To: Design
Subject: Kick-off, guided pneumatic slide

Builders of small assembly machines keep asking us for a compact air-driven slide that carries a gripper or press tool straight out and back without letting it turn. Please design one. We expect to sell 1,000 a year.

**Duty**
- Travel 101.6 mm (4 in).
- Lifts 14 kg along its axis on 6 bar air, at up to 250 mm/s. With tooling up to 3 kg it runs at 500 mm/s.
- Takes 70 N across the axis at the tool face. At full reach the tool may shift sideways by 1 mm at most, play included.
- Filtered shop air, normally 6 bar, at most 10 bar.
- It must land softly at both ends, with no metal-to-metal knock. The setter must be able to adjust speed, and trim each end of the travel by at least 3 mm.
- The machine holds hanging loads when the air is off.

**Room and mass**
- Retracted: 290 mm long, 135 mm wide and 75 mm deep, air fittings included.
- At most 2.2 kg.

**Existing interfaces**
- Machine, broad face: four 1/4-20 screws on 110 x 38.1 mm, with two 1/4 in dowels 110 mm apart midway between the rows; or two 5/16 in through-screws 47.6 mm apart.
- Machine, narrow side: four 1/4-20 screws on 27 x 22.2 mm.
- Tooling: four 5/16-18 screws on 47.6 x 20 mm, and two 1/4 in dowels 47.6 mm apart.
- Air: 1/8 NPT ports, 5/32 in tube.

**Cost and shop**
- Works cost: 240 dollars at most. Tooling for the whole product: 6,000 dollars.
- We are a small machining shop. One fitter assembles each slide with hand tools.
- Customers must be able to change the piston seals with the slide still bolted to the machine.

---

**What the brief demands in newtons**

The moving parts will weigh about 1 kg, so lifting 14 kg takes 15 x 9.81 = 147 N. The load may hang below or stand above, so both directions must lift it. At speed the energy is 15 x 0.25² / 2 = 0.47 J with full load and 4 x 0.5² / 2 = 0.5 J with light tooling. I design the landing for 0.5 J.

**1. Bore: the return stroke decides**

A 3/4 in bore with a 5/16 in rod gives 236 mm² x 0.6 MPa = 141 N inward, which doesn't lift the load. A 1 in bore gives 507 mm² outward and 457 mm² inward: 304 and 274 N at 6 bar, about twice the load. I take 25.4 mm with a 7.94 mm rod.

**2. Where the cylinder goes**

- Stacked under the guides, a 35 mm cylinder on a 38 mm body is 73 mm deep, and its thrust acts about 37 mm off the guides, which cocks them.
- In line behind a solid body, the slide grows by 48 mm to 306 mm. The limit is 290.
- Sunk between two guide shafts, in a pocket 48 mm deep, it is 258 mm long and pushes on the centreline.

I take the third. The body becomes a U, 122.4 x 38.1 x 73 mm, with a 25 mm floor that carries the cylinder's nose.

**3. Guides: sideways shift at full reach**

The tool face then stands 145 mm ahead of the body and 159 mm from the middle of the front bushes. The bush centres are 46 mm apart. Each shaft carries 35 N.

- A 3/8 in shaft bends 35 x 159² x 205 / (3EI) = 0.72 mm. With about 0.6 mm of play that exceeds 1 mm.
- A 1/2 in shaft bends 0.23 mm. The total is about 0.85 mm.

The front bush carries 35 x 205 / 46 = 156 N, or 0.64 MPa on its projected area. PTFE-lined bronze bushes suit that, and the cost aim chooses them over ball bushings. The shafts are hardened steel, ground to 12.66 mm because wrapped bushes are made for 0.498 to 0.499 in.

Four bushes must line up. Each is pressed into an aluminium carrier, which is bonded in the body with retaining compound. The compound cures with the shafts in place. A flange between a shoulder and a spiral ring also holds the carrier axially.

**4. Joining shafts, rod and tool**

The 24 mm tool plate is slit and pinches both shafts, so the hardened shafts need no tapped ends. The rod stands in an 8.4 mm socket under one #10 screw. That leaves 0.23 mm all round, so it finds its own centre and doesn't fight the guides.

**5. Landing softly, and trimming the travel**

Pads alone would take the whole knock on every stroke. Air cushions alone don't set a position. I use both.

- A brass sleeve ahead of the piston and a brass spear behind it enter lip seals over the last 11 mm of travel. The trapped air leaves past an adjustable needle. I estimate peaks of about 22 bar and size for 25.
- Four slit steel collars on the shafts back four urethane pads that meet the body. I allow 1,500 N on a pair, 750 N on each collar. The piston keeps 1.5 mm from each block at full travel; the pads should give about 1 mm.

**6. A cylinder that opens from behind**

A crimped or welded barrel would be cheaper, but its piston seals couldn't be changed. Four tie rods clamp two cushion blocks, a tube and a cap to the front head. They stay in the head when the nuts come off.

- Tube at 25 bar: 2.5 x 25.4 / (2 x 1.6) = 20 MPa.
- Separating force: 2.5 x 507 = 1,267 N. At 1 N m each nut clamps with about 1.2 kN, 4.8 kN in all, so the joints stay shut.

**7. Air connections**

Both ports face the same way, on the fixed part, so no hose flexes. Elbow flow controls meter the exhaust. The front socket points rearward, and the rear one forward, swung 18 degrees clear of its needle.

**Making 1,000 a year on a 6,000 dollar tooling budget**

A die for a cast body would take the whole budget. The tooling is therefore one extrusion die and one small mould.

- Body: 6061-T6 extrusion, sawn, milled, anodised. Label channel and arm grooves come with the section.
- Tool plate: milled from flat bar and slit last.
- Head, blocks, cap: milled from 35 mm square 6061-T6, seal seats bored in one set-up.
- Tube: drawn 6063-T6, faced, hard anodised.
- Shafts: bought hardened, then faced, chamfered and ground.
- Carriers, piston, rod, tie rods, nuts, needles, collars, sleeve, spear: turned.
- Pads: moulded, parted at half height.
- Bought: bushes, rings, seals, wiper, wear ring, spring pins, screws, lock nuts, flow controls, label.

**Assembly**

1. Press the bushes into the carriers.
2. Fit each block with its seals and needle, then the pin that keeps the needle in, then the lock nut.
3. Put sleeve and piston on the rod and clamp them with the spear and thread lock.
4. Fit seal, bush and wiper in the head. Add the front block, tie rods, rod, tube, rear block and cap. Tighten the nuts crosswise and test for leaks.
5. Clamp the shafts in the plate and add the front collars and pads.
6. Bond the carriers into the body and wind in the rings.
7. Screw the cylinder to the body from the front, before the plate covers its screws.
8. Slide the carriage in while the compound is wet. Screw the rod to the plate with the slide retracted, and let it cure.
9. Add rear pads and collars, flow controls and label.

For service, the four rear nuts release cap, rear block and tube, and the piston seals are exposed.

**Check against the brief**

| Target | Verdict |
|---|---|
| Travel 101.6 mm | Met. The rear collars are first set at 98 mm; slid back 3.6 mm they free it all |
| Lift 14 kg at 6 bar | Met: 274 N at worst against 147 N. Not shown with a 70 N side load at full reach: that adds 2 x (156 + 121) x 0.15 = 83 N of bush friction, 230 N in all, which leaves 44 N for seal friction, still to be measured |
| 250 mm/s loaded, 500 mm/s light | To be tested. The flow controls are first set well below 500 |
| 70 N, 1 mm shift | To be tested. About 0.85 mm by calculation with new bushes, so wear has little room |
| No turning | Met, within guide play |
| Air to 10 bar | Missed in part, see below |
| Soft landing | To be tested |
| Speed adjustment | Met, by the flow controls |
| Trim 3 mm each end | Met: either pair of collars can be clamped up to 98 mm nearer the body |
| 290 x 135 x 75 mm | Met: 258 x 122.4 x about 67 |
| 2.2 kg | Not shown yet: I estimate 1.8 to 2.0 kg, which may leave only 0.2 kg, so the parts' masses must be added up from the model. A steel body would add about 1 kg and fail |
| Machine, tooling and air interfaces | Met: screws on 110 x 38.1, 27 x 22.2 and 47.6 x 20 mm, dowels and through-holes as asked, 1/8 NPT ports, 5/32 in tube |
| Seals changed in place | Met |
| Hand-tool assembly | Met, with a hand press for the bushes |
| 240 dollars, 6,000 dollars tooling | Not costed: parts, labour, extrusion die and mould must be priced first. Plain bushes, bar stock and a single mould serve it |

Weak spots, of which I accept only the last:

- The flow controls are rated at 10 bar and see the exhaust. Metering the outstroke raises that by 507 / 457, to 11.1 bar on a 10 bar supply, so metered use stops at 9 bar with the slide level, and lower with a hanging load. Lowering 14 kg at 6 bar already gives (304 + 147) / 457 = 0.99 MPa, so full payload goes with 6 bar and no more. Before release, the flow controls must give way to ones rated above the (507 + 147) / 457 = 1.43 MPa that 14 kg gives at 10 bar. The cushions' peak, not yet worked out for that load and supply, must also be checked by then against the 25 bar they are sized for. The model still has the flow controls rated at 10 bar.
- Trimming shortens the cushion: at 98 mm the outward one works over about 7.7 mm. Whether that still lands 0.5 J softly must be worked out.
- Collars set over about 0.5 mm beyond full travel let the piston strike a block when the pads give 1 mm. The front ones have 3.3 mm of room behind them, the rear ones more. The design needs a limit to their setting, which isn't in the model yet.
- There is no brake. A hanging load drops if the machine doesn't hold it.

design.py (build123d, millimetres) builds the pieces and their assembly, and ends with product, the parts list, where each made piece names the folder of its shop programs. Its other words: bodies: what moves as one, the first standing still; joins: how the copies of a body hold; joints: a tree, each at 0 in the pose drawn; after: joints that move first; stops: copies that meet at the end of a range; order: each copy with the way it comes from, and how far; show: about six seconds of the product at work; stands: false if it is held, hung or bolted down; mounted: what a wall, door or bench holds; yearly: how many are made in a year; spec: the ratings, loads, sizes and flows of such a product; drives: what moves each axis; tools: tool points with their payload; tolerances: datums, sizes and fits that matter, by piece. Part 1 of 2:

FILE: design.py
"""Guided pneumatic slide: 1 in bore, 4 in travel, air cushions and padded travel stops at both ends.

 z runs from the plate toward the rear cap, and the ports face -x."""
import math
from collections import namedtuple

from build123d import *


INCH = 25.4
UP = (Align.CENTER, Align.CENTER, Align.MIN)
DOWN = (Align.CENTER, Align.CENTER, Align.MAX)
DRILL_POINT = 140  # carbide drills

# Threads to ASME B1.1 and B1.20.1: major diameter, pitch, tap drill
Thread = namedtuple("Thread", "d pitch drill")
NO_6 = Thread(3.51, INCH / 32, 2.7)
NO_8 = Thread(4.17, INCH / 32, 3.45)
NO_10 = Thread(4.83, INCH / 32, 4.05)
QUARTER_UNC = Thread(6.35, INCH / 20, 5.1)
QUARTER_UNF = Thread(6.35, INCH / 28, 5.5)
FIVE_SIXTEENTHS_UNC = Thread(7.94, INCH / 18, 6.6)
NPT_GAUGE_D, NPT_TAPER = 10.24, 16  # 1/8-27 NPT: major diameter at the port's face, and its taper, 1 in 16
PORT_THREAD_DEPTH = 10  # a short-projection taper tap then has its gauge plane at the face
# Port, tap and fitting taper alike; each is drawn and listed plain, at the mean major diameter of the tapped length
EIGHTH_NPT = Thread(round(NPT_GAUGE_D - PORT_THREAD_DEPTH / 2 / NPT_TAPER, 1), INCH / 27, round(11 / 32 * INCH, 3))

# Socket head cap screws to ASME B18.3, with their clearance holes and counterbores
Screw = namedtuple("Screw", "thread length head key clear cbore")
COLLAR_SCREW = Screw(NO_6, 12.7, 5.74, 2.78, 3.8, 6.35)
CYLINDER_SCREW = Screw(NO_8, 25.4, 6.86, 3.57, 4.7, 7.6)
PLATE_SCREW = Screw(NO_10, 22.2, 7.92, 3.97, 5.3, 8.5)

# Travel and supply
STROKE = 101.6
SET_TRAVEL = 98  # where the rear collars end the stroke as they are clamped
WORKING_BAR, HIGHEST_BAR = 6, 10
CUSHION_BAR = 25  # the most that a cushion traps, at the highest supply
PAYLOAD_KG, SIDE_LOAD, TOP_SPEED = 14, 70, 500  # lifted along the axis at the working pressure; newtons across it; mm a second
STOP_KNOCK = 1500  # newtons on a pair of collars at the end of a cushioned stroke

# Guide shafts
SHAFT_D, SHAFT_CHAMFER = 12.66, 0.8  # 1/2 in, ground to the 0.498 to 0.499 in that wrapped bushes are made for
SHAFT_Y, SHAFT_TOP = 82.55 / 2, 241.3
SHAFT_Z, DRIFT_HOLE_D = 2, 6.6  # it stands on a shoulder in the plate, over a hole for a drift
CLAMP_BORE = 12.675  # in plate and collars, 0.499 in

# Tool plate
PLATE_X, PLATE_Y, PLATE_H = 31.75, 119.9, 24
EDGE = 0.3  # broken edges
MOUTH = 0.4  # lead-in at the mouths of holes
LEAD = 0.6  # lead-in on the ends of carriers, pistons and threads
PRESS = 0.04  # bought bushes are so much larger than their seats
PLATE_SLIT = 1.6
PLATE_RELIEF = 11.5  # the slit runs on so far past the shaft's axis as a hinge
PINCH_Y = 53.2
PINCH_SINK = 5.5
TOOL_HOLE_X, TOOL_HOLE_Y = 10, 23.8
DOWEL_D, DOWEL_DEPTH = 6.35, 8  # for 1/4 in dowels; depth, and those in the plate's face
DOWEL_DRILL, DOWEL_DRILLED = 6.2, 9
ROD_SOCKET_D, ROD_SOCKET_DEPTH = 8.4, 3  # lets the rod find its own centre
ROD_SCREW_SINK = 9

# Body
BODY_X, BODY_Y, BODY_H, BODY_CORNER = 38.1, 122.4, 73, 0.5
BODY_Z = 43.5  # its front face, from the plate's working face
POCKET_W, POCKET_R, FLOOR_H = 47.6, 5, 25
CHANNEL_W, CHANNEL_FLOOR_W, CHANNEL_DEPTH = 16, 13.5, 1
GROOVE_W, GROOVE_FLOOR_W, GROOVE_DEPTH = 9.5, 8, 0.8  # along the port side of each arm
PATTERN_Z = 34.9  # middle of both mounting patterns
BOLT_Y, BOLT_PITCH = 55, 38.1
BOLT_THREAD_DEPTH, BOLT_CBORE, BOLT_SINK = 12, 8.4, 3  # takes #10 low-head screws from behind
CROSS_HOLE_D, CROSS_HOLE_Z = 8.4, 16  # for 5/16 in screws
SIDE_HOLE_X, SIDE_HOLE_PITCH = 13.5, 22.2
SIDE_THREAD_DEPTH, SIDE_DRILLED = 10, 13
GUIDE_MOUTH_D = 22.25
GUIDE_BORE = 19.05  # for the carriers and for the cylinder's nose
CARRIER_RECESS = 3
RING_GROOVE_D, RING_GROOVE_W = 23.3, 1
CYLINDER_SCREW_SINK = 8

# Guide bushings, their carriers and retaining rings
BUSHING_ID, BUSHING_OD, BUSHING_L = 12.72, 15.08, 19.05  # the bore as fitted is 12.69 to 12.76
CARRIER_D, CARRIER_L = 19, 20.4  # it grows 0.02 as its bushing is pressed in, and is bonded in the body
CARRIER_THROAT, CARRIER_LIP = 13.8, 1  # the bushing stops behind this lip
CARRIER_FLANGE_D, CARRIER_FLANGE_H = 22, 2.5
RING_ID, RING_T, RING_GAP = 19.6, 0.9, 2  # gap between the ends of its two turns

# Stop collars and pads
COLLAR_D, COLLAR_H, COLLAR_CHAMFER = 31.75, 9, 0.6
COLLAR_SLIT, COLLAR_RELIEF = 1, 12.5  # the slit runs on past the bore as a hinge
COLLAR_SCREW_Y, COLLAR_SCREW_SEAT = 10.5, 4.2
COLLAR_MARK_D, COLLAR_MARK_DEPTH = 22, 0.3  # V groove that marks the true face
PAD_D, PAD_H, PAD_EDGE = 32.5, 7.2, 0.5
PAD_BORE = 12.55  # grips the shaft lightly, so that a hand slides it

# Head, cushion blocks and cap
END_W, END_CORNER = 35, 1
HEAD_H, BLOCK_H, CAP_H = 19, 13, 13
TIE_PITCH = 26
PORT_OFFSET = 6.5  # from the cushion block
CHAMBER_D, CAP_CHAMBER_DEPTH = 12.5, 11
PILOT_BORE, PILOT_D, PILOT_H = 19.05, 19, 3  # centres head and cap in the blocks
PILOT_GAP = 0.7  # over the pilot's end, where the air from the needle comes out
NOSE_L = 10.5  # centres the cylinder in the body
ROD_THROAT_D, ROD_THROAT_L = 11.2, 1.5  # a worn rod seal is hooked out over this lip, and the bush stays
SPIGOT_D, SPIGOT_H = 25.3, 4.5
BLOCK_TIE_HOLE, CAP_TIE_HOLE = 5, 4.5
SEAL_LIP = 1.2  # metal in front of a seal's groove
CUSHION_BORE, CUSHION_MOUTH_D = 11.5, 14.3  # the one backs the cushion seal's heel; the seal snaps in through the other
NEEDLE_Y = 7
NEEDLE_THREAD_DEPTH, NEEDLE_THREAD_DRILLED = 6.4, 7.6
NEEDLE_BORE, NEEDLE_DRILL, NEEDLE_REAMED = 3.6, 3.4, 12.4  # its O-ring passes clear of the thread
NEEDLE_LEAD_IN = 30  # half angle of the cone that leads the O-ring into that bore
NEEDLE_SEAT_DEPTH, ORIFICE_D, ORIFICE_END = 13, 1.6, 15.4
BYPASS_D, BYPASS_X, BYPASS_Y, OUTLET_X = 1.5, -5.5, 7.9, -3  # from the tube to the needle, and on to the port

# A spring pin, 1/16 x 1/2 in, keeps each needle in; its end clocks the block on head or cap
PIN_D, PIN_L, PIN_WALL, PIN_SLOT = 1.6, 12.7, 0.3, 0.2  # as fitted
PIN_DEPTH, PIN_OFFSET, PIN_PROUD = 6.5, 2, 1.7  # behind the needle's face, beside its axis, and out of the block
PIN_SOCKET_D, PIN_SOCKET_DEPTH = 2, 2.2

# Tube, tie rods and their nuts
TUBE_D, TUBE_L = 28.6, 131
BORE, TUBE_LEAD, TUBE_LEAD_L = 25.4, 0.5, 1
TIE_D = 4.76
TIE_STUD_L, TIE_RELIEF_D, TIE_RELIEF_W = 9.6, 3.1, 2
TIE_SLOT_W, TIE_SLOT_DEPTH = 0.8, 1.1  # for the driver that seats it in the head
TIE_GAP = 1  # its upper shoulder stays clear of the cap, so that the nut clamps the stack
NUT_D, NUT_PROUD, NUT_CROWN_D = 6.35, 0.5, 4
NUT_L, NUT_HOLE, NUT_THREAD_DEPTH, NUT_DRILLED = 10, 6.5, 6.3, 7.6
NUT_KEY = 2.4  # for a 3/32 in key

# Piston and rod
ROD_D = 7.94
ROD_FLATS, ROD_FLATS_FROM, ROD_FLATS_L = 7.1, 16, 5  # for a 9/32 in spanner
ROD_END_D, ROD_LEAD_L = 7.3, 1.2  # a 15 degree lead-in for the seals, which leaves a broad seat
ROD_RAMP = 30  # the flats' ends pass under the seals without nicking them
ROD_THREAD_DEPTH, ROD_DRILLED = 12, 14
STUD_PLAIN_L, STUD_L = 32, 45
PISTON_D, PISTON_L, PISTON_LAND = 25.1, 17.4, 1.5
PISTON_BORE = 6.4  # of piston and sleeve, on the rod's stud
SLEEVE_D, SLEEVE_L, SLEEVE_LEAD, SLEEVE_LEAD_L = 11.1, 17, 0.8, 2.5
SPEAR_SLOT_W, SPEAR_SLOT_DEPTH = 1.5, 1.5

# Cushion needle; its lengths count from the block's face when it is shut
NEEDLE_END_D, NEEDLE_END, NEEDLE_THREAD_END = 3.8, 4.3, 3
NEEDLE_THREAD_IN, NEEDLE_NECK_D, NEEDLE_NECK_END = 5.2, 2, 8.5  # the pin lies in this neck
NEEDLE_LAND_D, NEEDLE_LAND_END, NEEDLE_SEAL_AT = 3.55, 11.4, 10
NEEDLE_TAPER, NEEDLE_TIP = 10, 14.5  # half angle and depth
NEEDLE_SLOT_W, NEEDLE_SLOT_DEPTH = 1, 1
NEEDLE_OPEN = 0.5  # its lift as set
LOCK_NUT_AF, LOCK_NUT_H, LOCK_NUT_CHAMFER = 7.94, 1.6, 0.4

# Seals and bearings of the cylinder, in stock inch sizes, but for the metric O-rings
CUP_H, CUP_GROOVE_W = 3.2, 4  # U-cups
LIP_PRESS = 0.09  # each free lip stands out by this share of the section
PISTON_CUP_ID, CUSHION_CUP_OD, ROD_CUP_OD = 19.05, 15.9, 12.7
WEAR_RING_ID, WEAR_RING_OD, WEAR_RING_W, WEAR_RING_GAP, WEAR_GROOVE_W = 22.2, 25.35, 3.1, 1.5, 3.2
ROD_BUSH_ID, ROD_BUSH_OD, ROD_BUSH_L, WIPER_H = 7.98, 14.29, 9.5, 3.2
WIPER_PRESS = 0.2  # its jacket is so much larger than its seat
ORing = namedtuple("ORing", "bore cord")
TUBE_RING, PILOT_RING, PISTON_RING, NEEDLE_RING = ORing(23, 1.5), ORing(18.5, 1.5), ORing(6, 1.5), ORing(2, 1)
SQUEEZED, GROOVE_WIDTH = 0.8, 1.4  # an O-ring's groove, in cords
TUBE_GROOVE_D = 23.15  # leaves some squeeze with the spigot off centre in the widest tube

# Elbow flow control; heights count from the underside of its elbow
VALVE_STANDOFF = 2.8
VALVE_THREAD_L = 9.5  # made up nearly three turns past hand tight
ELBOW_D, ELBOW_H = 14.5, 13.8
STEM_HEX_AF, STEM_HEX_H, STEM_COLLAR_D, STEM_COLLAR_H = 12.7, 3.7, 11.8, 1
VALVE_NUT_D, VALVE_NUT_H, VALVE_NUT_TEETH = 11.3, 3.7, 24
KNOB_D, KNOB_H, KNOB_GAP, KNOB_FLUTES = 8.4, 5.2, 0.9, 12
SPINDLE = Thread(4, 0.5, 3.5)
NECK_D, NECK_BLEND, SOCKET_D, SOCKET_FROM, SOCKET_TO = 8, 0.8, 11.7, 8.5, 20.2
RELEASE_D, RELEASE_T, RELEASE_STEM_D, RELEASE_END = 10.3, 1.8, 5.8, 24.2
HOSE_BORE = 4.1  # takes 5/32 in tube
HOSE_STOP, RELEASE_IN = 10, 5
STEM_D, STEM_WAIST_D, STEM_LAND, STEM_BORE = 11, 9.5, 2, 4
VALVE_SEAT_Z, VALVE_SEAT_H, VALVE_PASSAGE = 5, 1, 2.5
VALVE_TAPER_L, VALVE_LIFT = 3, 0.5  # the needle's lift as set; it seats before the knob meets the lock nut
CHECK_Z, CHECK_H, CHECK_GROOVE_D = 3.6, 2, 7.5  # the groove holds the check seal against the air both ways
REAR_ELBOW_SWING = 18  # away from the cushion needle

LABEL_W, LABEL_L, LABEL_T, LABEL_MARGIN = 12.5, 25.4, 0.1, 1.2

# Sizes that follow from those above
GUIDES = [(0, -SHAFT_Y), (0, SHAFT_Y)]
TIES = [(x * TIE_PITCH / 2, y * TIE_PITCH / 2) for x, y in ((-1, -1), (1, -1), (1, 1), (-1, 1))]
CARRIER_SEAT = CARRIER_RECESS + CARRIER_FLANGE_H
SHAFT_L = SHAFT_TOP - SHAFT_Z
PILOT_DEPTH = PILOT_H + PILOT_GAP
GLAND_D, GLAND_DEPTH = PILOT_D + 2 * GROOVE_WIDTH * PILOT_RING.cord, SQUEEZED * PILOT_RING.cord  # round the pilot, for its O-ring
ROD_BUSH_SEAT = ROD_BUSH_L + WIPER_H + EDGE  # depths from the end of the head's nose
ROD_CUP_SEAT = ROD_BUSH_SEAT + CUP_GROOVE_W
BLOCK_TOP = BLOCK_H + SPIGOT_H
CUSHION_GROOVE_Z = BLOCK_TOP - SEAL_LIP - CUP_GROOVE_W
TUBE_GROOVE_W = GROOVE_WIDTH * TUBE_RING.cord
TUBE_GROOVE_Z = BLOCK_TOP - SEAL_LIP - TUBE_GROOVE_W
NEEDLE_GROOVE_W = GROOVE_WIDTH * NEEDLE_RING.cord
NEEDLE_CONE_L = NO_10.drill / 2 / math.tan(math.radians(NEEDLE_LEAD_IN))
PIN_X, PIN_Y = PIN_DEPTH - END_W / 2, NEEDLE_Y + PIN_OFFSET
PIN_REACH = math.sqrt((PIN_D / 2) ** 2 - (PIN_OFFSET - NEEDLE_LAND_D / 2) ** 2)
NEEDLE_LIFT = NEEDLE_NECK_END - PIN_DEPTH - PIN_REACH  # from shut until its land meets the pin, with the O-ring still in its bore
TIE_CONE = (TIE_D - NO_8.d) / 2
END_CLEARANCE = (TUBE_L - 2 * SPIGOT_H - PISTON_L - STROKE) / 2  # left to the piston at each end, while the pads give
PISTON_GROOVES = [(PISTON_LAND, CUP_GROOVE_W, PISTON_CUP_ID), ((PISTON_L - WEAR_GROOVE_W) / 2, WEAR_GROOVE_W, WEAR_RING_ID),
                  (PISTON_L - PISTON_LAND - CUP_GROOVE_W, CUP_GROOVE_W, PISTON_CUP_ID)]  # lower wall, width, root diameter
PISTON_RING_SEAT_D = QUARTER_UNF.d + 2 * SQUEEZED * PISTON_RING.cord
PISTON_RING_SEAT_H = GROOVE_WIDTH * PISTON_RING.cord
SOCKET_Z = ELBOW_H / 2
STEM_TOP = ELBOW_H + STEM_HEX_H
KNOB_Z = STEM_TOP + VALVE_NUT_H + KNOB_GAP

# Heights in the product
BODY_TOP = BODY_Z + BODY_H
HEAD_Z = BODY_Z + FLOOR_H
FRONT_BLOCK_Z = HEAD_Z + HEAD_H
TUBE_Z = FRONT_BLOCK_Z + BLOCK_H
CAP_Z = TUBE_Z + TUBE_L + BLOCK_H
PISTON_Z = CAP_Z - BLOCK_TOP - END_CLEARANCE - PISTON_L
ROD_Z = PLATE_H - ROD_SOCKET_DEPTH
ROD_SHOULDER = PISTON_Z - SLEEVE_L - ROD_Z
TIE_L = CAP_Z - FRONT_BLOCK_Z - TIE_GAP  # between its shoulders
REAR_PAD_Z = BODY_TOP + SET_TRAVEL
FRONT_PAD_Z = BODY_Z - PAD_H


def point_length(d):
    return d / 2 / math.tan(math.radians(DRILL_POINT / 2))


def drill(d, depth):
    """A blind hole with its drill point, at each of the current locations."""
    Cylinder(d / 2, depth, align=DOWN, mode=Mode.SUBTRACT)
    with Locations((0, 0, -depth)):
        Cone(0, d / 2, point_length(d), align=DOWN, mode=Mode.SUBTRACT)


def bore(d, depth, mouth=0):
    """A flat-bottomed hole, with a chamfer at its mouth."""
    Cylinder(d / 2, depth, align=DOWN, mode=Mode.SUBTRACT)
    if mouth:
        countersink(d, mouth)


def countersink(d, mouth=MOUTH):
    Cone(d / 2, d / 2 + mouth, mouth, align=DOWN, mode=Mode.SUBTRACT)


def groove(z, width, root_d, outer_d):
    """A square groove round the z axis, from z upward."""
    with Locations((0, 0, z)):
        add(Solid.make_cylinder(outer_d / 2, width) - Solid.make_cylinder(root_d / 2, width), mode=Mode.SUBTRACT)


def face_at(axis, at):
    """The plane of a side face: its normal points out of the piece, and its y runs along the piece's z."""
    normal = Vector(axis)
    return Plane(origin=normal * at, x_dir=Vector(0, 0, 1).cross(normal), z_dir=normal)


def underside(z=0):
    return Plane(origin=(0, 0, z), x_dir=(1, 0, 0), z_dir=(0, 0, -1))


def half_section(*points):
    """The half section of a round piece, from (diameter, z) points."""
    with BuildSketch(Plane.XZ) as section:
        with BuildLine():
            Polyline([(d / 2, z) for d, z in points], close=True)
        make_face()
    return section.sketch


def rims(part, z, d):
    """The circular edges of that diameter at that height."""
    return [e for e in part.edges().filter_by(GeomType.CIRCLE)
            if abs(e.radius - d / 2) < 1e-3 and abs(e.arc_center.Z - z) < 1e-3]


def body_section():
    with BuildSketch() as section:
        RectangleRounded(BODY_X, BODY_Y, BODY_CORNER)
        side, floor = BODY_Y / 2, BODY_Y / 2 - CHANNEL_DEPTH
        Polygon((-CHANNEL_W / 2, side), (-CHANNEL_FLOOR_W / 2, floor), (CHANNEL_FLOOR_W / 2, floor), (CHANNEL_W / 2, side),
                align=None, mode=Mode.SUBTRACT)  # label channel
        with Locations(*[(-BODY_X / 2, y) for _, y in GUIDES]):  # grooves of the port side
            Polygon((0, -GROOVE_W / 2), (GROOVE_DEPTH, -GROOVE_FLOOR_W / 2), (GROOVE_DEPTH, GROOVE_FLOOR_W / 2), (0, GROOVE_W / 2),
                    align=None, mode=Mode.SUBTRACT)
    return section.sketch


def make_body():
    bolts = [(y * BOLT_Y, PATTERN_Z + z * BOLT_PITCH / 2) for y in (-1, 1) for z in (-1, 1)]
    cross_holes = [(y * TOOL_HOLE_Y, CROSS_HOLE_Z) for y in (-1, 1)]
    front, back = face_at((1, 0, 0), BODY_X / 2), face_at((-1, 0, 0), BODY_X / 2)
    with BuildPart() as body:
        extrude(body_section(), amount=BODY_H)
        with BuildSketch(Plane.YZ):  # cylinder pocket
            with Locations((0, FLOOR_H)):
                RectangleRounded(POCKET_W, BODY_H, POCKET_R, align=(Align.CENTER, Align.MIN))
        extrude(amount=BODY_X, both=True, mode=Mode.SUBTRACT)
        with Locations(*GUIDES):
            Hole(GUIDE_BORE / 2)
        for end in (underside(), Plane.XY.offset(BODY_H)):  # seats of the bushing carriers
            with Locations(end), Locations(*GUIDES):
                bore(GUIDE_MOUTH_D, CARRIER_SEAT, EDGE)
                with Locations((0, 0, -CARRIER_SEAT)):
                    countersink(GUIDE_BORE, LEAD)
                with Locations((0, 0, -CARRIER_RECESS)):
                    Cylinder(RING_GROOVE_D / 2, RING_GROOVE_W, align=UP, mode=Mode.SUBTRACT)
        with Locations((0, 0, FLOOR_H)):
            bore(GUIDE_BORE, FLOOR_H, LEAD)
        with Locations(underside()):
            countersink(GUIDE_BORE)
            with Locations(*TIES):
                bore(CYLINDER_SCREW.clear, FLOOR_H)
                bore(CYLINDER_SCREW.cbore, CYLINDER_SCREW_SINK, EDGE)
        with Locations(front):
            with Locations(*bolts):
                bore(QUARTER_UNC.drill, BODY_X)
                bore(QUARTER_UNC.d, BOLT_THREAD_DEPTH, EDGE)
            with Locations((-BOLT_Y, PATTERN_Z), (BOLT_Y, PATTERN_Z)):
                drill(DOWEL_DRILL, DOWEL_DRILLED)
                bore(DOWEL_D, DOWEL_DEPTH, MOUTH)
            with Locations(*cross_holes):
                bore(CROSS_HOLE_D, BODY_X, EDGE)
        with Locations(back):
            with Locations(*bolts):
                bore(BOLT_CBORE, BOLT_SINK, EDGE)
            with Locations(*cross_holes):
                countersink(CROSS_HOLE_D, EDGE)
        with Locations(face_at((0, -1, 0), BODY_Y / 2)), Locations((0, PATTERN_Z)):
            with GridLocations(2 * SIDE_HOLE_X, SIDE_HOLE_PITCH, 2, 2):
                drill(QUARTER_UNC.drill, SIDE_DRILLED)
                bore(QUARTER_UNC.d, SIDE_THREAD_DEPTH, EDGE)
    return body.part


def make_tool_plate():
    pinches = [(y * PINCH_Y, PLATE_H / 2) for y in (-1, 1)]
    with BuildPart() as plate:
        Box(PLATE_X, PLATE_Y, PLATE_H, align=UP)
        chamfer(plate.edges().group_by(Axis.Z)[0] + plate.edges().group_by(Axis.Z)[-1], EDGE)
        for side in (underside(), Plane.XY.offset(PLATE_H)):
            with Locations(side), GridLocations(2 * TOOL_HOLE_X, 2 * TOOL_HOLE_Y, 2, 2):
                bore(FIVE_SIXTEENTHS_UNC.d, PLATE_H, EDGE)
        with Locations((0, 0, PLATE_H)):
            bore(ROD_SOCKET_D, ROD_SOCKET_DEPTH, EDGE)
            with Locations(*GUIDES):
                bore(CLAMP_BORE, PLATE_H - SHAFT_Z, MOUTH)
        with Locations(underside()):
            with Locations(*GUIDES):
                bore(DRIFT_HOLE_D, SHAFT_Z, EDGE)
            bore(PLATE_SCREW.clear, PLATE_H)
            bore(PLATE_SCREW.cbore, ROD_SCREW_SINK, EDGE)
            with Locations((0, -TOOL_HOLE_Y), (0, TOOL_HOLE_Y)):
                drill(DOWEL_DRILL, DOWEL_DRILLED)
                bore(DOWEL_D, DOWEL_DEPTH, MOUTH)
        with Locations(face_at((-1, 0, 0), PLATE_X / 2)), Locations(*pinches):
            bore(PLATE_SCREW.clear, PLATE_X / 2)
            bore(PLATE_SCREW.cbore, PINCH_SINK, EDGE)
        with Locations(face_at((1, 0, 0), PLATE_X / 2)), Locations(*pinches):
            bore(NO_10.d, PLATE_X / 2, MOUTH)
        with Locations((0, -PLATE_Y / 2), (0, PLATE_Y / 2)):  # slits, from each end through its shaft's bore
            Box(PLATE_SLIT, PLATE_Y - 2 * (SHAFT_Y - PLATE_RELIEF), PLATE_H, align=UP, mode=Mode.SUBTRACT)
    return plate.part


def make_guide_shaft():
    with BuildPart() as shaft:
        Cylinder(SHAFT_D / 2, SHAFT_L, align=UP)
        chamfer(shaft.edges().filter_by(GeomType.CIRCLE), SHAFT_CHAMFER)
    return shaft.part


def make_stop_collar():
    with BuildPart() as collar:
        Cylinder(COLLAR_D / 2, COLLAR_H, align=UP)
        chamfer(collar.edges().filter_by(GeomType.CIRCLE), COLLAR_CHAMFER)
        for side in (underside(), Plane.XY.offset(COLLAR_H)):
            with Locations(side):
                bore(CLAMP_BORE, COLLAR_H, MOUTH)
        revolve(half_section((COLLAR_MARK_D - 2 * COLLAR_MARK_DEPTH, 0), (COLLAR_MARK_D + 2 * COLLAR_MARK_DEPTH, 0),
                             (COLLAR_MARK_D, COLLAR_MARK_DEPTH)), Axis.Z, mode=Mode.SUBTRACT)
        with Locations(face_at((-1, 0, 0), 0)), Locations((COLLAR_SCREW_Y, COLLAR_H / 2)):
            bore(NO_6.d, COLLAR_D)
            Cylinder(COLLAR_SCREW.clear / 2, COLLAR_D, align=UP, mode=Mode.SUBTRACT)
            with Locations((0, 0, COLLAR_SCREW_SEAT)):
                Cylinder(COLLAR_SCREW.cbore / 2, COLLAR_D, align=UP, mode=Mode.SUBTRACT)
        with Locations((0, COLLAR_RELIEF)):
            Box(COLLAR_SLIT, COLLAR_D, COLLAR_H, align=(Align.CENTER, Align.MAX, Align.MIN), mode=Mode.SUBTRACT)
    return collar.part


def make_shock_pad():
    with BuildPart() as pad:
        Cylinder(PAD_D / 2, PAD_H, align=UP)
        Hole(PAD_BORE / 2)
        fillet(pad.edges().filter_by(GeomType.CIRCLE), PAD_EDGE)
    return pad.part


def make_bushing_carrier():
    """Its flange's outer face is z = 0."""
    with BuildPart() as carrier:
        Cylinder(CARRIER_FLANGE_D / 2, CARRIER_FLANGE_H, align=DOWN)
        Cylinder(CARRIER_D / 2, CARRIER_L, align=DOWN)
        chamfer(rims(carrier, -CARRIER_L, CARRIER_D), LEAD)
        bore(CARRIER_THROAT, CARRIER_L)
        with Locations(underside(-CARRIER_L)):
            bore(BUSHING_OD, CARRIER_L - CARRIER_LIP, EDGE)
    return carrier.part


def square_end(height):
    """The blank of head, block or cap, with its edges broken."""
    with BuildPart() as blank:
        with BuildSketch():
            RectangleRounded(END_W, END_W, END_CORNER)
        extrude(amount=height)
        chamfer(blank.edges().group_by(Axis.Z)[0] + blank.edges().group_by(Axis.Z)[-1], EDGE)
    return blank.part


def port(z):
    """A 1/8-27 NPT port to ASME B1.20.1 in the -x face; its tap drill runs on into the chamber on the axis."""
    with Locations(face_at((-1, 0, 0), END_W / 2)), Locations((0, z)):
        bore(EIGHTH_NPT.drill, END_W / 2)
        bore(EIGHTH_NPT.d, PORT_THREAD_DEPTH, EDGE)


def pin_socket():
    drill(PIN_SOCKET_D, PIN_SOCKET_DEPTH)
    countersink(PIN_SOCKET_D, EDGE)


def make_front_head():
    """It stands on the pocket's floor at z = 0, with its nose below."""
    with BuildPart() as head:
        add(square_end(HEAD_H))
        with Locations((0, 0, -NOSE_L)):
            Cylinder(PILOT_D / 2, NOSE_L + HEAD_H + PILOT_H, align=UP)
        chamfer(rims(head, -NOSE_L, PILOT_D) + rims(head, HEAD_H + PILOT_H, PILOT_D), EDGE)
        with Locations(underside(-NOSE_L)):
            bore(ROD_BUSH_OD, ROD_BUSH_SEAT, MOUTH)
            bore(ROD_CUP_OD, ROD_CUP_SEAT)
            bore(ROD_THROAT_D, ROD_CUP_SEAT + ROD_THROAT_L)
            with Locations((0, 0, -ROD_BUSH_SEAT)):
                countersink(ROD_CUP_OD, EDGE)
        with Locations((0, 0, HEAD_H + PILOT_H)):
            bore(CHAMBER_D, PILOT_H + HEAD_H + NOSE_L - ROD_CUP_SEAT - ROD_THROAT_L, EDGE)
        for side in (underside(), Plane.XY.offset(HEAD_H)):  # cylinder screws from below, tie rods from above
            with Locations(side), Locations(*TIES):
                bore(NO_8.d, HEAD_H, TIE_CONE)
        with Locations((PIN_X, PIN_Y, HEAD_H)):
            pin_socket()
        port(HEAD_H - PORT_OFFSET)
    return head.part


def make_cushion_block():
    """Head or cap meets it at z = 0; the tube goes over its spigot."""
    with BuildPart() as block:
        add(square_end(BLOCK_H))
        Cylinder(SPIGOT_D / 2, BLOCK_TOP, align=UP)
        chamfer(rims(block, BLOCK_TOP, SPIGOT_D), MOUTH)
        groove(TUBE_GROOVE_Z, TUBE_GROOVE_W, TUBE_GROOVE_D, END_W)
        with Locations((0, 0, BLOCK_TOP)):
            bore(CUSHION_BORE, BLOCK_TOP)
            bore(CUSHION_MOUTH_D, SEAL_LIP, MOUTH)
        with Locations((0, 0, CUSHION_GROOVE_Z)):
            Cylinder(CUSHION_CUP_OD / 2, CUP_GROOVE_W, align=UP, mode=Mode.SUBTRACT)
        with Locations(underside()):
            bore(GLAND_D, GLAND_DEPTH)
            with Locations((0, 0, -GLAND_DEPTH)):
                bore(PILOT_BORE, PILOT_DEPTH - GLAND_DEPTH, EDGE)
            with Locations((PIN_X, -PIN_Y)):
                drill(PIN_D, PIN_L - PIN_PROUD)
                countersink(PIN_D, EDGE)
            with Locations((OUTLET_X, -NEEDLE_Y)):  # from behind the needle's seat to the port
                drill(BYPASS_D, BLOCK_H / 2)
        for side in (underside(), Plane.XY.offset(BLOCK_H)):
            with Locations(side), Locations(*TIES):
                bore(BLOCK_TIE_HOLE, BLOCK_H, MOUTH)
        with Locations(face_at((-1, 0, 0), END_W / 2)), Locations((-NEEDLE_Y, BLOCK_H / 2)):  # needle's thread, bore and seat
            bore(NO_10.drill, NEEDLE_THREAD_DRILLED)
            bore(NO_10.d, NEEDLE_THREAD_DEPTH, EDGE / 2)
            with Locations((0, 0, -NEEDLE_THREAD_DRILLED)):
                Cone(0, NO_10.drill / 2, NEEDLE_CONE_L, align=DOWN, mode=Mode.SUBTRACT)
            bore(NEEDLE_BORE, NEEDLE_REAMED)
            bore(NEEDLE_DRILL, NEEDLE_SEAT_DEPTH)
            bore(ORIFICE_D, ORIFICE_END)
        with Locations((BYPASS_X, BYPASS_Y, BLOCK_TOP)):  # trapped air comes down here to the needle
            drill(BYPASS_D, BLOCK_TOP - BLOCK_H / 2)
    return block.part


def make_rear_cap():
    """It meets the cushion block at z = 0."""
    with BuildPart() as cap:
        add(square_end(CAP_H))
        Cylinder(PILOT_D / 2, PILOT_H, align=DOWN)
        chamfer(rims(cap, -PILOT_H, PILOT_D), EDGE)
        with Locations(underside(-PILOT_H)):
            bore(CHAMBER_D, PILOT_H + CAP_CHAMBER_DEPTH, EDGE)
        with Locations(underside()):
            with Locations(*TIES):
                bore(CAP_TIE_HOLE, CAP_H, EDGE)
            with Locations((PIN_X, PIN_Y)):
                pin_socket()
        with Locations((0, 0, CAP_H)), Locations(*TIES):
            bore(NUT_HOLE, NUT_L - NUT_PROUD, EDGE)
        port(PORT_OFFSET)
    return cap.part


def make_cylinder_tube():
    mouth = BORE + 2 * TUBE_LEAD
    with BuildPart() as tube:
        revolve(half_section((mouth, 0), (TUBE_D, 0), (TUBE_D, TUBE_L), (mouth, TUBE_L),
                             (BORE, TUBE_L - TUBE_LEAD_L), (BORE, TUBE_LEAD_L)), Axis.Z)
    return tube.part


def make_tie_rod():
    """Both ends are alike. The lower shoulder is z = 0; its cone leads it through the blocks and seats in the head."""
    with BuildPart() as rod:
        Cylinder(TIE_D / 2, TIE_L, align=UP)
        with Locations(underside(), Plane.XY.offset(TIE_L)):
            Cone(TIE_D / 2, NO_8.d / 2, TIE_CONE, align=UP)
            Cylinder(NO_8.d / 2, TIE_STUD_L, align=UP)
        chamfer(rims(rod, -TIE_STUD_L, NO_8.d) + rims(rod, TIE_L + TIE_STUD_L, NO_8.d), LEAD)
        for z in (-TIE_CONE - TIE_RELIEF_W, TIE_L + TIE_CONE):
            groove(z, TIE_RELIEF_W, TIE_RELIEF_D, TIE_D)
        with Locations(underside(-TIE_STUD_L), Plane.XY.offset(TIE_L + TIE_STUD_L)):
            Box(TIE_D, TIE_SLOT_W, TIE_SLOT_DEPTH, align=DOWN, mode=Mode.SUBTRACT)
    return rod.part


def make_tie_rod_nut():
    with BuildPart() as nut:
        revolve(half_section((0, 0), (NUT_D - EDGE, 0), (NUT_D, EDGE / 2), (NUT_D, NUT_L - NUT_PROUD),
                             (NUT_CROWN_D, NUT_L), (0, NUT_L)), Axis.Z)
        with Locations(underside()):
            drill(NO_8.drill, NUT_DRILLED)
            bore(NO_8.d, NUT_THREAD_DEPTH, EDGE / 2)
        with BuildSketch(Plane.XY.offset(NUT_L)):
            RegularPolygon(NUT_KEY / 2, 6, major_radius=False)
        extrude(amount=NUT_THREAD_DEPTH - NUT_L, mode=Mode.SUBTRACT)
    return nut.part


def make_piston_rod():
    ramp = (ROD_D - ROD_FLATS) / math.tan(math.radians(ROD_RAMP))
    flats_to, outside = ROD_FLATS_FROM + ROD_FLATS_L, ROD_D - ROD_FLATS / 2
    with BuildPart() as rod:
        revolve(half_section((0, 0), (ROD_END_D, 0), (ROD_D, ROD_LEAD_L), (ROD_D, ROD_SHOULDER), (0, ROD_SHOULDER)), Axis.Z)
        Cylinder(QUARTER_UNF.d / 2, ROD_SHOULDER + STUD_L, align=UP)
        chamfer(rims(rod, ROD_SHOULDER + STUD_L, QUARTER_UNF.d), LEAD)
        with Locations(underside()):
            drill(NO_10.drill, ROD_DRILLED)
            bore(NO_10.d, ROD_THREAD_DEPTH)
        with BuildSketch(Plane.XZ):  # spanner flats
            Polygon((ROD_FLATS / 2, ROD_FLATS_FROM), (outside, ROD_FLATS_FROM - ramp), (outside, flats_to + ramp),
                    (ROD_FLATS / 2, flats_to), align=None)
            mirror(about=Plane.YZ)
        extrude(amount=ROD_D, both=True, mode=Mode.SUBTRACT)
    return rod.part


def make_piston():
    with BuildPart() as piston:
        Cylinder(PISTON_D / 2, PISTON_L, align=UP)
        chamfer(piston.edges().filter_by(GeomType.CIRCLE), LEAD)
        for z, width, root_d in PISTON_GROOVES:
            groove(z, width, root_d, BORE)
        with Locations(underside()):
            bore(PISTON_BORE, PISTON_L)
            bore(PISTON_RING_SEAT_D, PISTON_RING_SEAT_H, EDGE)
    return piston.part


def cushion_plug(bore_d):
    """Half section of sleeve and spear: the piston is at z = 0, and the tapered nose enters the cushion seal."""
    return half_section((bore_d + 2 * EDGE, 0), (SLEEVE_D, 0), (SLEEVE_D, SLEEVE_L - SLEEVE_LEAD_L),
                        (SLEEVE_D - 2 * SLEEVE_LEAD, SLEEVE_L), (bore_d, SLEEVE_L), (bore_d, EDGE))


def make_cushion_sleeve():
    with BuildPart() as sleeve:
        revolve(cushion_plug(PISTON_BORE), Axis.Z)
        with Locations((0, 0, SLEEVE_L)):  # clears the radius at the rod's shoulder
            countersink(PISTON_BORE, EDGE)
    return sleeve.part


def make_cushion_spear():
    """It is also the nut that clamps the piston, and is slotted for a driver."""
    with BuildPart() as spear:
        revolve(cushion_plug(QUARTER_UNF.d), Axis.Z)
        with Locations((0, 0, SLEEVE_L)):
            Box(SLEEVE_D, SPEAR_SLOT_W, SPEAR_SLOT_DEPTH, align=DOWN, mode=Mode.SUBTRACT)
    return spear.part


def needle_d(depth):
    """The taper's diameter at a depth below the block's face; it fills the orifice at the seat."""
    return ORIFICE_D + 2 * (NEEDLE_SEAT_DEPTH - depth) * math.tan(math.radians(NEEDLE_TAPER))


def make_cushion_needle():
    flank = (NO_10.d - NEEDLE_LAND_D) / 2
    with BuildPart() as needle:
        revolve(half_section((0, -NEEDLE_TIP), (needle_d(NEEDLE_TIP), -NEEDLE_TIP), (needle_d(NEEDLE_LAND_END), -NEEDLE_LAND_END),
                             (NEEDLE_LAND_D, -NEEDLE_LAND_END), (NEEDLE_LAND_D, -NEEDLE_THREAD_IN), (NO_10.d, flank - NEEDLE_THREAD_IN),
                             (NO_10.d, NEEDLE_THREAD_END), (NEEDLE_END_D, NEEDLE_THREAD_END), (NEEDLE_END_D, NEEDLE_END),
                             (0, NEEDLE_END)), Axis.Z)
        groove(-NEEDLE_SEAL_AT - NEEDLE_GROOVE_W / 2, NEEDLE_GROOVE_W, NEEDLE_RING.bore, NO_10.d)
        groove(-NEEDLE_NECK_END, NEEDLE_NECK_END - NEEDLE_THREAD_IN, NEEDLE_NECK_D, NO_10.d)
        with Locations((0, 0, NEEDLE_END)):
            Box(NO_10.d, NEEDLE_SLOT_W, NEEDLE_SLOT_DEPTH, align=DOWN, mode=Mode.SUBTRACT)
    return needle.part


# Bought parts

def cap_screw_shape(screw):
    d = screw.thread.d
    with BuildPart() as part:
        Cylinder(screw.head / 2, d, align=UP)
        Cylinder(d / 2, screw.length, align=DOWN)
        chamfer(rims(part, d, screw.head) + rims(part, -screw.length, d), d / 10)
        with BuildSketch(Plane.XY.offset(d)):
            RegularPolygon(screw.key / 2, 6, major_radius=False)
        extrude(amount=-d / 2, mode=Mode.SUBTRACT)
    return part.part


def make_needle_lock_nut():
    corners = LOCK_NUT_AF + 2 * LOCK_NUT_CHAMFER / math.tan(math.radians(30))
    with BuildPart() as nut:
        with BuildSketch():
            RegularPolygon(LOCK_NUT_AF / 2, 6, major_radius=False)
        extrude(amount=LOCK_NUT_H)
        revolve(half_section((0, 0), (LOCK_NUT_AF, 0), (corners, LOCK_NUT_CHAMFER), (corners, LOCK_NUT_H - LOCK_NUT_CHAMFER),
                             (LOCK_NUT_AF, LOCK_NUT_H), (0, LOCK_NUT_H)), Axis.Z, mode=Mode.INTERSECT)
        Hole(NO_10.d / 2)
    return nut.part


def o_ring_shape(ring):
    with BuildPart() as part:
        Torus((ring.bore + ring.cord) / 2, ring.cord / 2)
    return part.part


def u_cup(inner_d, outer_d, height=CUP_H):
    """Its heel is on z = 0, and its lips, at their free size, open upward toward the pressure."""
    across = lambda share: inner_d + share * (outer_d - inner_d)
    inner, outer = -LIP_PRESS, 1 + LIP_PRESS
    shape = [(0.05, 0), (0.95, 0), (0.97, 0.35), (outer, 0.7), (outer, 0.88), (0.95, 1), (0.75, 1), (0.56, 0.45),
             (0.44, 0.45), (0.25, 1), (0.05, 1), (inner, 0.88), (inner, 0.7), (0.03, 0.35)]
    with BuildPart() as cup:
        revolve(half_section(*[(across(u), v * height) for u, v in shape]), Axis.Z)
    return cup.part


def make_rod_wiper():
    """Its lip points down, out of the head."""
    # the steel ring is drawn as one with its jacket
    across = lambda share: ROD_D + share * (ROD_BUSH_OD + WIPER_PRESS - ROD_D)
    shape = [(-LIP_PRESS, 0), (0.2, 0), (0.55, 0.5), (0.7, 0.5), (0.7, 0), (1, 0), (1, 1), (0.25, 1), (-LIP_PRESS, 0.2)]
    with BuildPart() as wiper:
        revolve(half_section(*[(across(u), v * WIPER_H) for u, v in shape]), Axis.Z)
    return wiper.part


def plain_bush(inner_d, outer_d, length, lead):
    with BuildPart() as bush:
        Cylinder(outer_d / 2, length, align=UP)
        Hole(inner_d / 2)
        chamfer(bush.edges().filter_by(GeomType.CIRCLE), lead)
    return bush.part


def split_ring(inner_d, outer_d, height, gap, gap_from=0):
    with BuildPart() as ring:
        Cylinder(outer_d / 2, height, align=UP)
        Hole(inner_d / 2)
        with Locations((0, 0, gap_from)):
            Box(gap, outer_d, height, align=(Align.CENTER, Align.MIN, Align.MIN), mode=Mode.SUBTRACT)
    return ring.part


def make_guide_bushing():
    return plain_bush(BUSHING_ID, BUSHING_OD + PRESS, BUSHING_L, EDGE / 2)


def make_rod_bush():
    return plain_bush(ROD_BUSH_ID, ROD_BUSH_OD + PRESS, ROD_BUSH_L, EDGE)


def make_retaining_ring():
    # two turns of flat wire, which are wound into the groove; drawn as one solid
    return split_ring(RING_ID, RING_GROOVE_D, RING_T, RING_GAP, RING_T / 2)


def make_wear_ring():
    return split_ring(WEAR_RING_ID, WEAR_RING_OD, WEAR_RING_W, WEAR_RING_GAP)


def make_needle_pin():
    with BuildPart() as pin:
        add(split_ring(PIN_D - 2 * PIN_WALL, PIN_D, PIN_L, PIN_SLOT))
        for z, start, end in ((0, PIN_D - PIN_WALL, PIN_D), (PIN_L - PIN_WALL, PIN_D, PIN_D - PIN_WALL)):  # tapered ends
            revolve(half_section((start, z), (2 * PIN_D, z), (2 * PIN_D, z + PIN_WALL), (end, z + PIN_WALL)), Axis.Z, mode=Mode.SUBTRACT)
    return pin.part


def make_rod_seal():
    return u_cup(ROD_D, ROD_CUP_OD)


def make_piston_seal():
    return u_cup(PISTON_CUP_ID, BORE)


def make_cushion_seal():
    """It shuts on the sleeve against trapped air, and folds aside for returning air."""
    return u_cup(SLEEVE_D, CUSHION_CUP_OD)


def make_valve_check_seal():
    return u_cup(CHECK_GROOVE_D, STEM_D, CHECK_H)


def make_valve_stem():
    """Air passes from the port's bore to the elbow either round the check seal or through the needle's seat."""
    seat_top = VALVE_SEAT_Z + VALVE_SEAT_H
    with BuildPart() as stem:
        with BuildSketch(Plane.XY.offset(ELBOW_H)):
            RegularPolygon(STEM_HEX_AF / 2, 6, major_radius=False)
        extrude(amount=STEM_HEX_H)
        revolve(half_section((0, ELBOW_H), (STEM_HEX_AF + 3, ELBOW_H), (STEM_HEX_AF + 3, STEM_TOP - 1),
                             (STEM_HEX_AF - 0.5, STEM_TOP), (0, STEM_TOP)), Axis.Z, mode=Mode.INTERSECT)
        Cylinder(STEM_D / 2, ELBOW_H, align=UP)
        Cylinder(EIGHTH_NPT.d / 2, VALVE_THREAD_L, align=DOWN)
        Cylinder(STEM_COLLAR_D / 2, STEM_COLLAR_H, align=DOWN)  # keeps the elbow on
        chamfer(rims(stem, -VALVE_THREAD_L, EIGHTH_NPT.d), 0.6)
        groove(STEM_LAND, ELBOW_H - 2 * STEM_LAND, STEM_WAIST_D, ELBOW_D)
        groove(CHECK_Z, CHECK_H, CHECK_GROOVE_D, ELBOW_D)
        with Locations(underside(-VALVE_THREAD_L)):
            bore(STEM_BORE, VALVE_THREAD_L + VALVE_SEAT_Z)
        with Locations((0, 0, STEM_TOP)):
            bore(SPINDLE.d, STEM_TOP - seat_top)
            bore(VALVE_PASSAGE, STEM_TOP)
        with Locations((0, 0, (STEM_LAND + CHECK_Z) / 2)):
            Cylinder((CHECK_Z - STEM_LAND) / 2 - 0.1, STEM_D, rotation=(90, 0, 0), mode=Mode.SUBTRACT)
        with Locations((0, 0, seat_top + VALVE_PASSAGE / 2 + 0.2)):
            Cylinder(VALVE_PASSAGE / 2, STEM_D, rotation=(0, 90, 0), mode=Mode.SUBTRACT)
    return stem.part


def socket_plane(reach):
    """Square to the flow control's tube socket, which points along its x."""
    return Plane(origin=(reach, 0, SOCKET_Z), x_dir=(0, 1, 0), z_dir=(1, 0, 0))


def make_valve_elbow():
    with BuildPart() as elbow:
        with Locations(socket_plane(SOCKET_FROM)):
            Cylinder(SOCKET_D / 2, SOCKET_TO - SOCKET_FROM, align=UP)
        fillet(elbow.faces().sort_by(Axis.X)[0].edges(), 1.5)
        fillet(elbow.faces().sort_by(Axis.X)[-1].edges(), 0.5)
        Cylinder(ELBOW_D / 2, ELBOW_H, align=UP)
        fillet(rims(elbow, 0, ELBOW_D) + rims(elbow, ELBOW_H, ELBOW_D), 0.4)
        with Locations(socket_plane(0)):
            Cylinder(NECK_D / 2, SOCKET_FROM, align=UP)
        fillet([e for e in elbow.edges(Select.LAST) if e.geom_type == GeomType.BSPLINE], NECK_BLEND)
        Cylinder(STEM_D / 2, ELBOW_H, align=UP, mode=Mode.SUBTRACT)
        with Locations(socket_plane(SOCKET_TO)):
            bore(RELEASE_STEM_D, RELEASE_IN)
            bore(HOSE_BORE, SOCKET_TO - HOSE_STOP)
            bore(VALVE_PASSAGE, SOCKET_TO)
    return elbow.part


def make_valve_release():
    with BuildPart() as ring:
        with Locations(socket_plane(RELEASE_END)):
            Cylinder(RELEASE_D / 2, RELEASE_T, align=DOWN)
            fillet(ring.edges().filter_by(GeomType.CIRCLE), 0.6)
            Cylinder(RELEASE_STEM_D / 2, RELEASE_END - SOCKET_TO + RELEASE_IN, align=DOWN)
            bore(HOSE_BORE, RELEASE_END, 0.5)
    return ring.part


def make_valve_nut():
    with BuildPart() as nut:
        with Locations((0, 0, STEM_TOP)):
            Cylinder(VALVE_NUT_D / 2, VALVE_NUT_H, align=UP)
        chamfer(nut.edges().filter_by(GeomType.CIRCLE), 0.5)
        with BuildSketch(Plane.XY.offset(STEM_TOP)):
            Circle(SPINDLE.d / 2)
            with PolarLocations(VALVE_NUT_D / 2, VALVE_NUT_TEETH):  # straight knurl
                Rectangle(0.6, 0.6, rotation=45)
        extrude(amount=VALVE_NUT_H, mode=Mode.SUBTRACT)
    return nut.part


def make_valve_knob():
    root = VALVE_SEAT_Z + VALVE_SEAT_H + VALVE_LIFT
    tip = root - VALVE_TAPER_L
    with BuildPart() as knob:
        with Locations((0, 0, KNOB_Z)):
            Cylinder(KNOB_D / 2, KNOB_H, align=UP)
        fillet(knob.edges().filter_by(GeomType.CIRCLE), 0.7)
        with BuildSketch(Plane.XY.offset(KNOB_Z + KNOB_H / 4)):
            with PolarLocations(KNOB_D / 2, KNOB_FLUTES):
                Circle(0.4)
        extrude(amount=KNOB_H, mode=Mode.SUBTRACT)
        revolve(half_section((0, tip), (VALVE_PASSAGE / 2, tip), (VALVE_PASSAGE, root), (SPINDLE.d, root + 0.5),
                             (SPINDLE.d, KNOB_Z), (0, KNOB_Z)), Axis.Z)
    return knob.part


def make_label():
    with BuildPart() as label:
        with BuildSketch():
            RectangleRounded(LABEL_W, LABEL_L, 1)
        extrude(amount=LABEL_T)
    return label.part

def up(z, x=0, y=0):
    return Location((x, y, z))


def over(z, x=0, y=0):
    """Turned over about x, so that what faced -x still does."""
    return Location((x, y, z), (180, 0, 0))


def port_side(z, y, out):
    """On a face that looks along -x, with the piece's z pointing out of it."""
    return Plane(origin=(-out, y, z), x_dir=(0, 0, 1), z_dir=(-1, 0, 0)).location


BLOCKS = [up(FRONT_BLOCK_Z), over(CAP_Z)]
NEEDLES = [block * port_side(BLOCK_H / 2, NEEDLE_Y, END_W / 2) for block in BLOCKS]
VALVES = [port_side(FRONT_BLOCK_Z - PORT_OFFSET, 0, END_W / 2 + VALVE_STANDOFF),
          port_side(CAP_Z + PORT_OFFSET, 0, END_W / 2 + VALVE_STANDOFF) * Rot(0, 0, 180 - REAR_ELBOW_SWING)]
CARRIERS = [place(z, *guide) for place, z in ((over, BODY_Z + CARRIER_RECESS), (up, BODY_TOP - CARRIER_RECESS)) for guide in GUIDES]
PADS = [up(z, *guide) for z in (FRONT_PAD_Z, REAR_PAD_Z) for guide in GUIDES]
COLLARS = [place for z in (FRONT_PAD_Z - COLLAR_H, REAR_PAD_Z + PAD_H)
           for place in (up(z, *GUIDES[0]), over(z + COLLAR_H, *GUIDES[1]))]  # slits outward, screw heads on the port side

if __name__ == "__main__":
    shaft, collar, pad, carrier = make_guide_shaft(), make_stop_collar(), make_shock_pad(), make_bushing_carrier()
    block, needle, tie_rod, tie_rod_nut = make_cushion_block(), make_cushion_needle(), make_tie_rod(), make_tie_rod_nut()
    bushing, retaining_ring, lock_nut = make_guide_bushing(), make_retaining_ring(), make_needle_lock_nut()
    piston_seal, cushion_seal, check_seal, pin = make_piston_seal(), make_cushion_seal(), make_valve_check_seal(), make_needle_pin()
    tube_ring, pilot_ring, piston_ring, needle_ring = map(o_ring_shape, (TUBE_RING, PILOT_RING, PISTON_RING, NEEDLE_RING))
    collar_screw, cylinder_screw, plate_screw = map(cap_screw_shape, (COLLAR_SCREW, CYLINDER_SCREW, PLATE_SCREW))
    stem, elbow, release, valve_nut, knob = make_valve_stem(), make_valve_elbow(), make_valve_release(), make_valve_nut(), make_valve_knob()
    nose_z = HEAD_Z - NOSE_L

    assembly = Compound(children=[
        up(BODY_Z) * make_body(),  # Body-1
        *[place * carrier for place in CARRIERS],  # Bushing carrier
        *[place * up(-CARRIER_LIP - BUSHING_L) * bushing for place in CARRIERS],  # Guide bushing
        *[place * retaining_ring for place in CARRIERS],  # Retaining ring
        face_at((0, 1, 0), BODY_Y / 2 - CHANNEL_DEPTH).location * Pos(0, BODY_TOP - LABEL_MARGIN - LABEL_L / 2) * make_label(),  # Label-1
        up(HEAD_Z) * make_front_head(),  # Front head-1
        up(nose_z + ROD_BUSH_SEAT) * make_rod_seal(),  # Rod seal-1
        up(nose_z + ROD_BUSH_SEAT - ROD_BUSH_L) * make_rod_bush(),  # Rod bush-1
        up(nose_z + ROD_BUSH_SEAT - ROD_BUSH_L - WIPER_H) * make_rod_wiper(),  # Rod wiper-1
        *[place * block for place in BLOCKS],  # Cushion block
        *[place * up(CUSHION_GROOVE_Z) * cushion_seal for place in BLOCKS],  # Cushion seal
        *[place * up(TUBE_GROOVE_Z + TUBE_GROOVE_W / 2) * tube_ring for place in BLOCKS],  # Tube O-ring
        *[place * up(GLAND_DEPTH / 2) * pilot_ring for place in BLOCKS],  # Pilot O-ring
        *[place * up(NEEDLE_OPEN) * needle for place in NEEDLES],  # Cushion needle
        *[place * up(NEEDLE_OPEN - NEEDLE_SEAL_AT) * needle_ring for place in NEEDLES],  # Needle O-ring
        *[place * up(-PIN_PROUD, PIN_X, PIN_Y) * pin for place in BLOCKS],  # Needle pin
        *[place * lock_nut for place in NEEDLES],  # Needle lock nut
        up(TUBE_Z) * make_cylinder_tube(),  # Cylinder tube-1
        up(CAP_Z) * make_rear_cap(),  # Rear cap-1
        *[up(FRONT_BLOCK_Z, *tie) * tie_rod for tie in TIES],  # Tie rod
        *[up(CAP_Z + CAP_H + NUT_PROUD - NUT_L, *tie) * tie_rod_nut for tie in TIES],  # Tie rod nut
        *[over(BODY_Z + CYLINDER_SCREW_SINK, *tie) * cylinder_screw for tie in TIES],  # Cylinder screw
        *[place * stem for place in VALVES],  # Flow control stem
        *[place * elbow for place in VALVES],  # Flow control elbow
        *[place * release for place in VALVES],  # Flow control release ring
        *[place * over(CHECK_Z + CHECK_H) * check_seal for place in VALVES],  # Flow control check seal
        *[place * valve_nut for place in VALVES],  # Flow control lock nut
        *[place * knob for place in VALVES],  # Flow control knob
        up(0) * make_tool_plate(),  # Tool plate-1
        *[up(SHAFT_Z, *guide) * shaft for guide in GUIDES],  # Guide shaft
        *[port_side(PLATE_H / 2, y * PINCH_Y, PLATE_X / 2 - PINCH_SINK) * plate_screw for y in (-1, 1)],  # Pinch screw
        over(ROD_SCREW_SINK) * plate_screw,  # Rod screw-1
        up(ROD_Z) * make_piston_rod(),  # Piston rod-1
        over(PISTON_Z) * make_cushion_sleeve(),  # Cushion sleeve-1
        up(PISTON_Z + PISTON_RING_SEAT_H / 2) * piston_ring,  # Piston O-ring-1
        up(PISTON_Z) * make_piston(),  # Piston-1
        over(PISTON_Z + PISTON_GROOVES[0][0] + CUP_GROOVE_W) * piston_seal,  # Piston seal-1
        up(PISTON_Z + PISTON_GROOVES[2][0]) * piston_seal,  # Piston seal-2
        up(PISTON_Z + PISTON_GROOVES[1][0]) * make_wear_ring(),  # Wear ring-1
        up(PISTON_Z + PISTON_L) * make_cushion_spear(),  # Cushion spear-1
        *[place * pad for place in PADS],  # Shock pad
        *[place * collar for place in COLLARS],  # Stop collar
        *[place * port_side(COLLAR_H / 2, -COLLAR_SCREW_Y, COLLAR_SCREW_SEAT) * collar_screw for place in COLLARS],  # Collar screw
    ])


def thread(size, male, start, end):
    return {"male": male, "d": size.d, "pitch": round(size.pitch, 3), "from": list(start), "to": list(end)}


def along_z(size, male, z0, z1, x=0, y=0):
    return thread(size, male, (x, y, z0), (x, y, z1))


def along_x(size, x0, x1, y, z):
    return thread(size, False, (x0, y, z), (x1, y, z))


def made(folder, material, finish, *threads):
    return {"folder": folder, "material": material, "finish": finish, **({"threads": list(threads)} if threads else {})}


def bought(name, material, finish, grams, *threads, **more):
    return {"bought": name, "material": material, "finish": finish, "grams": grams, **({"threads": list(threads)} if threads else {}), **more}


def cap_screw(size, screw, grams):
    return bought(f"socket head cap screw {size}, ASME B18.3, with thread lock", "alloy steel", "blackened steel", grams,
                  along_z(screw.thread, True, 0, -screw.length))


def o_ring(ring):
    return {"bought": f"ORING {ring.bore:g}x{ring.cord:g}", "material": "rubber NBR"}


def copies(piece, *numbers):
    return [f"{piece}-{n}" for n in numbers]


def put(names, way=None, travel=None):
    return {"put": [names] if isinstance(names, str) else names, **({"from": list(way), "travel": travel} if way else {})}


def stop_set(n):
    return [f"Stop collar-{n}", f"Collar screw-{n}", f"Shock pad-{n}"]


def stop_joint(name, collar, guide, z, travel, **more):
    return {"name": name, "type": "slide", "on": "slide", "moves": name, "at": [*GUIDES[guide - 1], z], "axis": ABOVE, "range": travel,
            "holds_by": [f"Stop collar-{collar}", f"Guide shaft-{guide}"], **more}


def fit(d, z, size, **more):
    """A toleranced diameter about the piece's z axis."""
    return {"at": [d / 2, 0, z], "size": size, **more}


def level(d, z, band):
    """A toleranced face square to the piece's z axis, by a point at that diameter."""
    return {"at": [d / 2, 0, z], "place": band}


def needle_joint(name, on, n, turn, **more):
    return {"name": name, "type": "screw", "on": on, "moves": name, "at": list(NEEDLES[n - 1].position), "axis": PORT_SIDE,
            "pitch": round(NO_10.pitch, 3), "range": turn, "holds_by": [f"Needle lock nut-{n}", f"Cushion block-{n}"], **more}


def thrust(bar, area):
    return round(bar / 10 * area)


ALUMINIUM, STAINLESS = "aluminium 6061-T6", "stainless steel 303"
ANODISED, MATT_GREY = "#b9bab6 anodised aluminium", "#9a9993 matt anodised aluminium"
FLOW_CONTROL = "elbow flow control valve, meter-out, 1/8 NPT with sealant x 5/32 in push-in tube, 10 bar"
VALVE_PARTS = ["stem", "elbow", "release ring", "check seal", "lock nut", "knob"]
ABOVE, BELOW, PORT_SIDE = (0, 0, 1), (0, 0, -1), (-1, 0, 0)
PISTON_AREA = math.pi * BORE ** 2 / 4
STOP_SPARE = round(STROKE - SET_TRAVEL, 1)
COLLAR_GAP = round(FRONT_PAD_Z - COLLAR_H - PLATE_H, 1)  # between the front collars and the plate
NEEDLE_SHUT, NEEDLE_OUT = (round(360 * (lift - NEEDLE_OPEN) / NO_10.pitch) for lift in (0, NEEDLE_LIFT))  # degrees
FRONT_STOPS, REAR_STOPS = ["near front stop", "far front stop"], ["near rear stop", "far rear stop"]
ENDS = ["front", "rear"]

product = {
    "name": "Guided pneumatic slide, 1 in bore x 4 in travel",
    "yearly": 1000,
    "pieces": {
        "Body": made("body", ALUMINIUM, ANODISED),
        "Tool plate": made("tool_plate", ALUMINIUM, ANODISED),
        "Guide shaft": made("guide_shaft", "hardened shaft steel", "polished steel"),
        "Stop collar": made("stop_collar", "free-cutting steel 11SMnPb30", "#57504b blackened steel"),
        "Shock pad": made("shock_pad", "TPU", "#c4a42c plastic"),
        "Bushing carrier": made("bushing_carrier", ALUMINIUM, "aluminium"),
        "Front head": made("front_head", ALUMINIUM, MATT_GREY, *[along_z(NO_8, False, 0, HEAD_H, *tie) for tie in TIES]),
        "Cushion block": made("cushion_block", ALUMINIUM, MATT_GREY,
                              along_x(NO_10, -END_W / 2, NEEDLE_THREAD_DEPTH - END_W / 2, NEEDLE_Y, BLOCK_H / 2)),
        "Rear cap": made("rear_cap", ALUMINIUM, MATT_GREY),
        "Cylinder tube": made("cylinder_tube", "aluminium 6063-T6", ANODISED),
        "Tie rod": made("tie_rod", "free-cutting steel 11SMnPb30", "blackened steel",
                        along_z(NO_8, True, -TIE_STUD_L, -TIE_CONE - TIE_RELIEF_W),
                        along_z(NO_8, True, TIE_L + TIE_CONE + TIE_RELIEF_W, TIE_L + TIE_STUD_L)),
        "Tie rod nut": made("tie_rod_nut", STAINLESS, "stainless steel", along_z(NO_8, False, 0, NUT_THREAD_DEPTH)),
        "Piston rod": made("piston_rod", STAINLESS, "polished stainless steel",
                           along_z(QUARTER_UNF, True, ROD_SHOULDER + STUD_PLAIN_L, ROD_SHOULDER + STUD_L)),
        "Piston": made("piston", ALUMINIUM, "aluminium"),
        "Cushion sleeve": made("cushion_sleeve", "brass C360", "brass"),
        "Cushion spear": made("cushion_spear", "brass C360", "brass", along_z(QUARTER_UNF, False, 0, SLEEVE_L)),
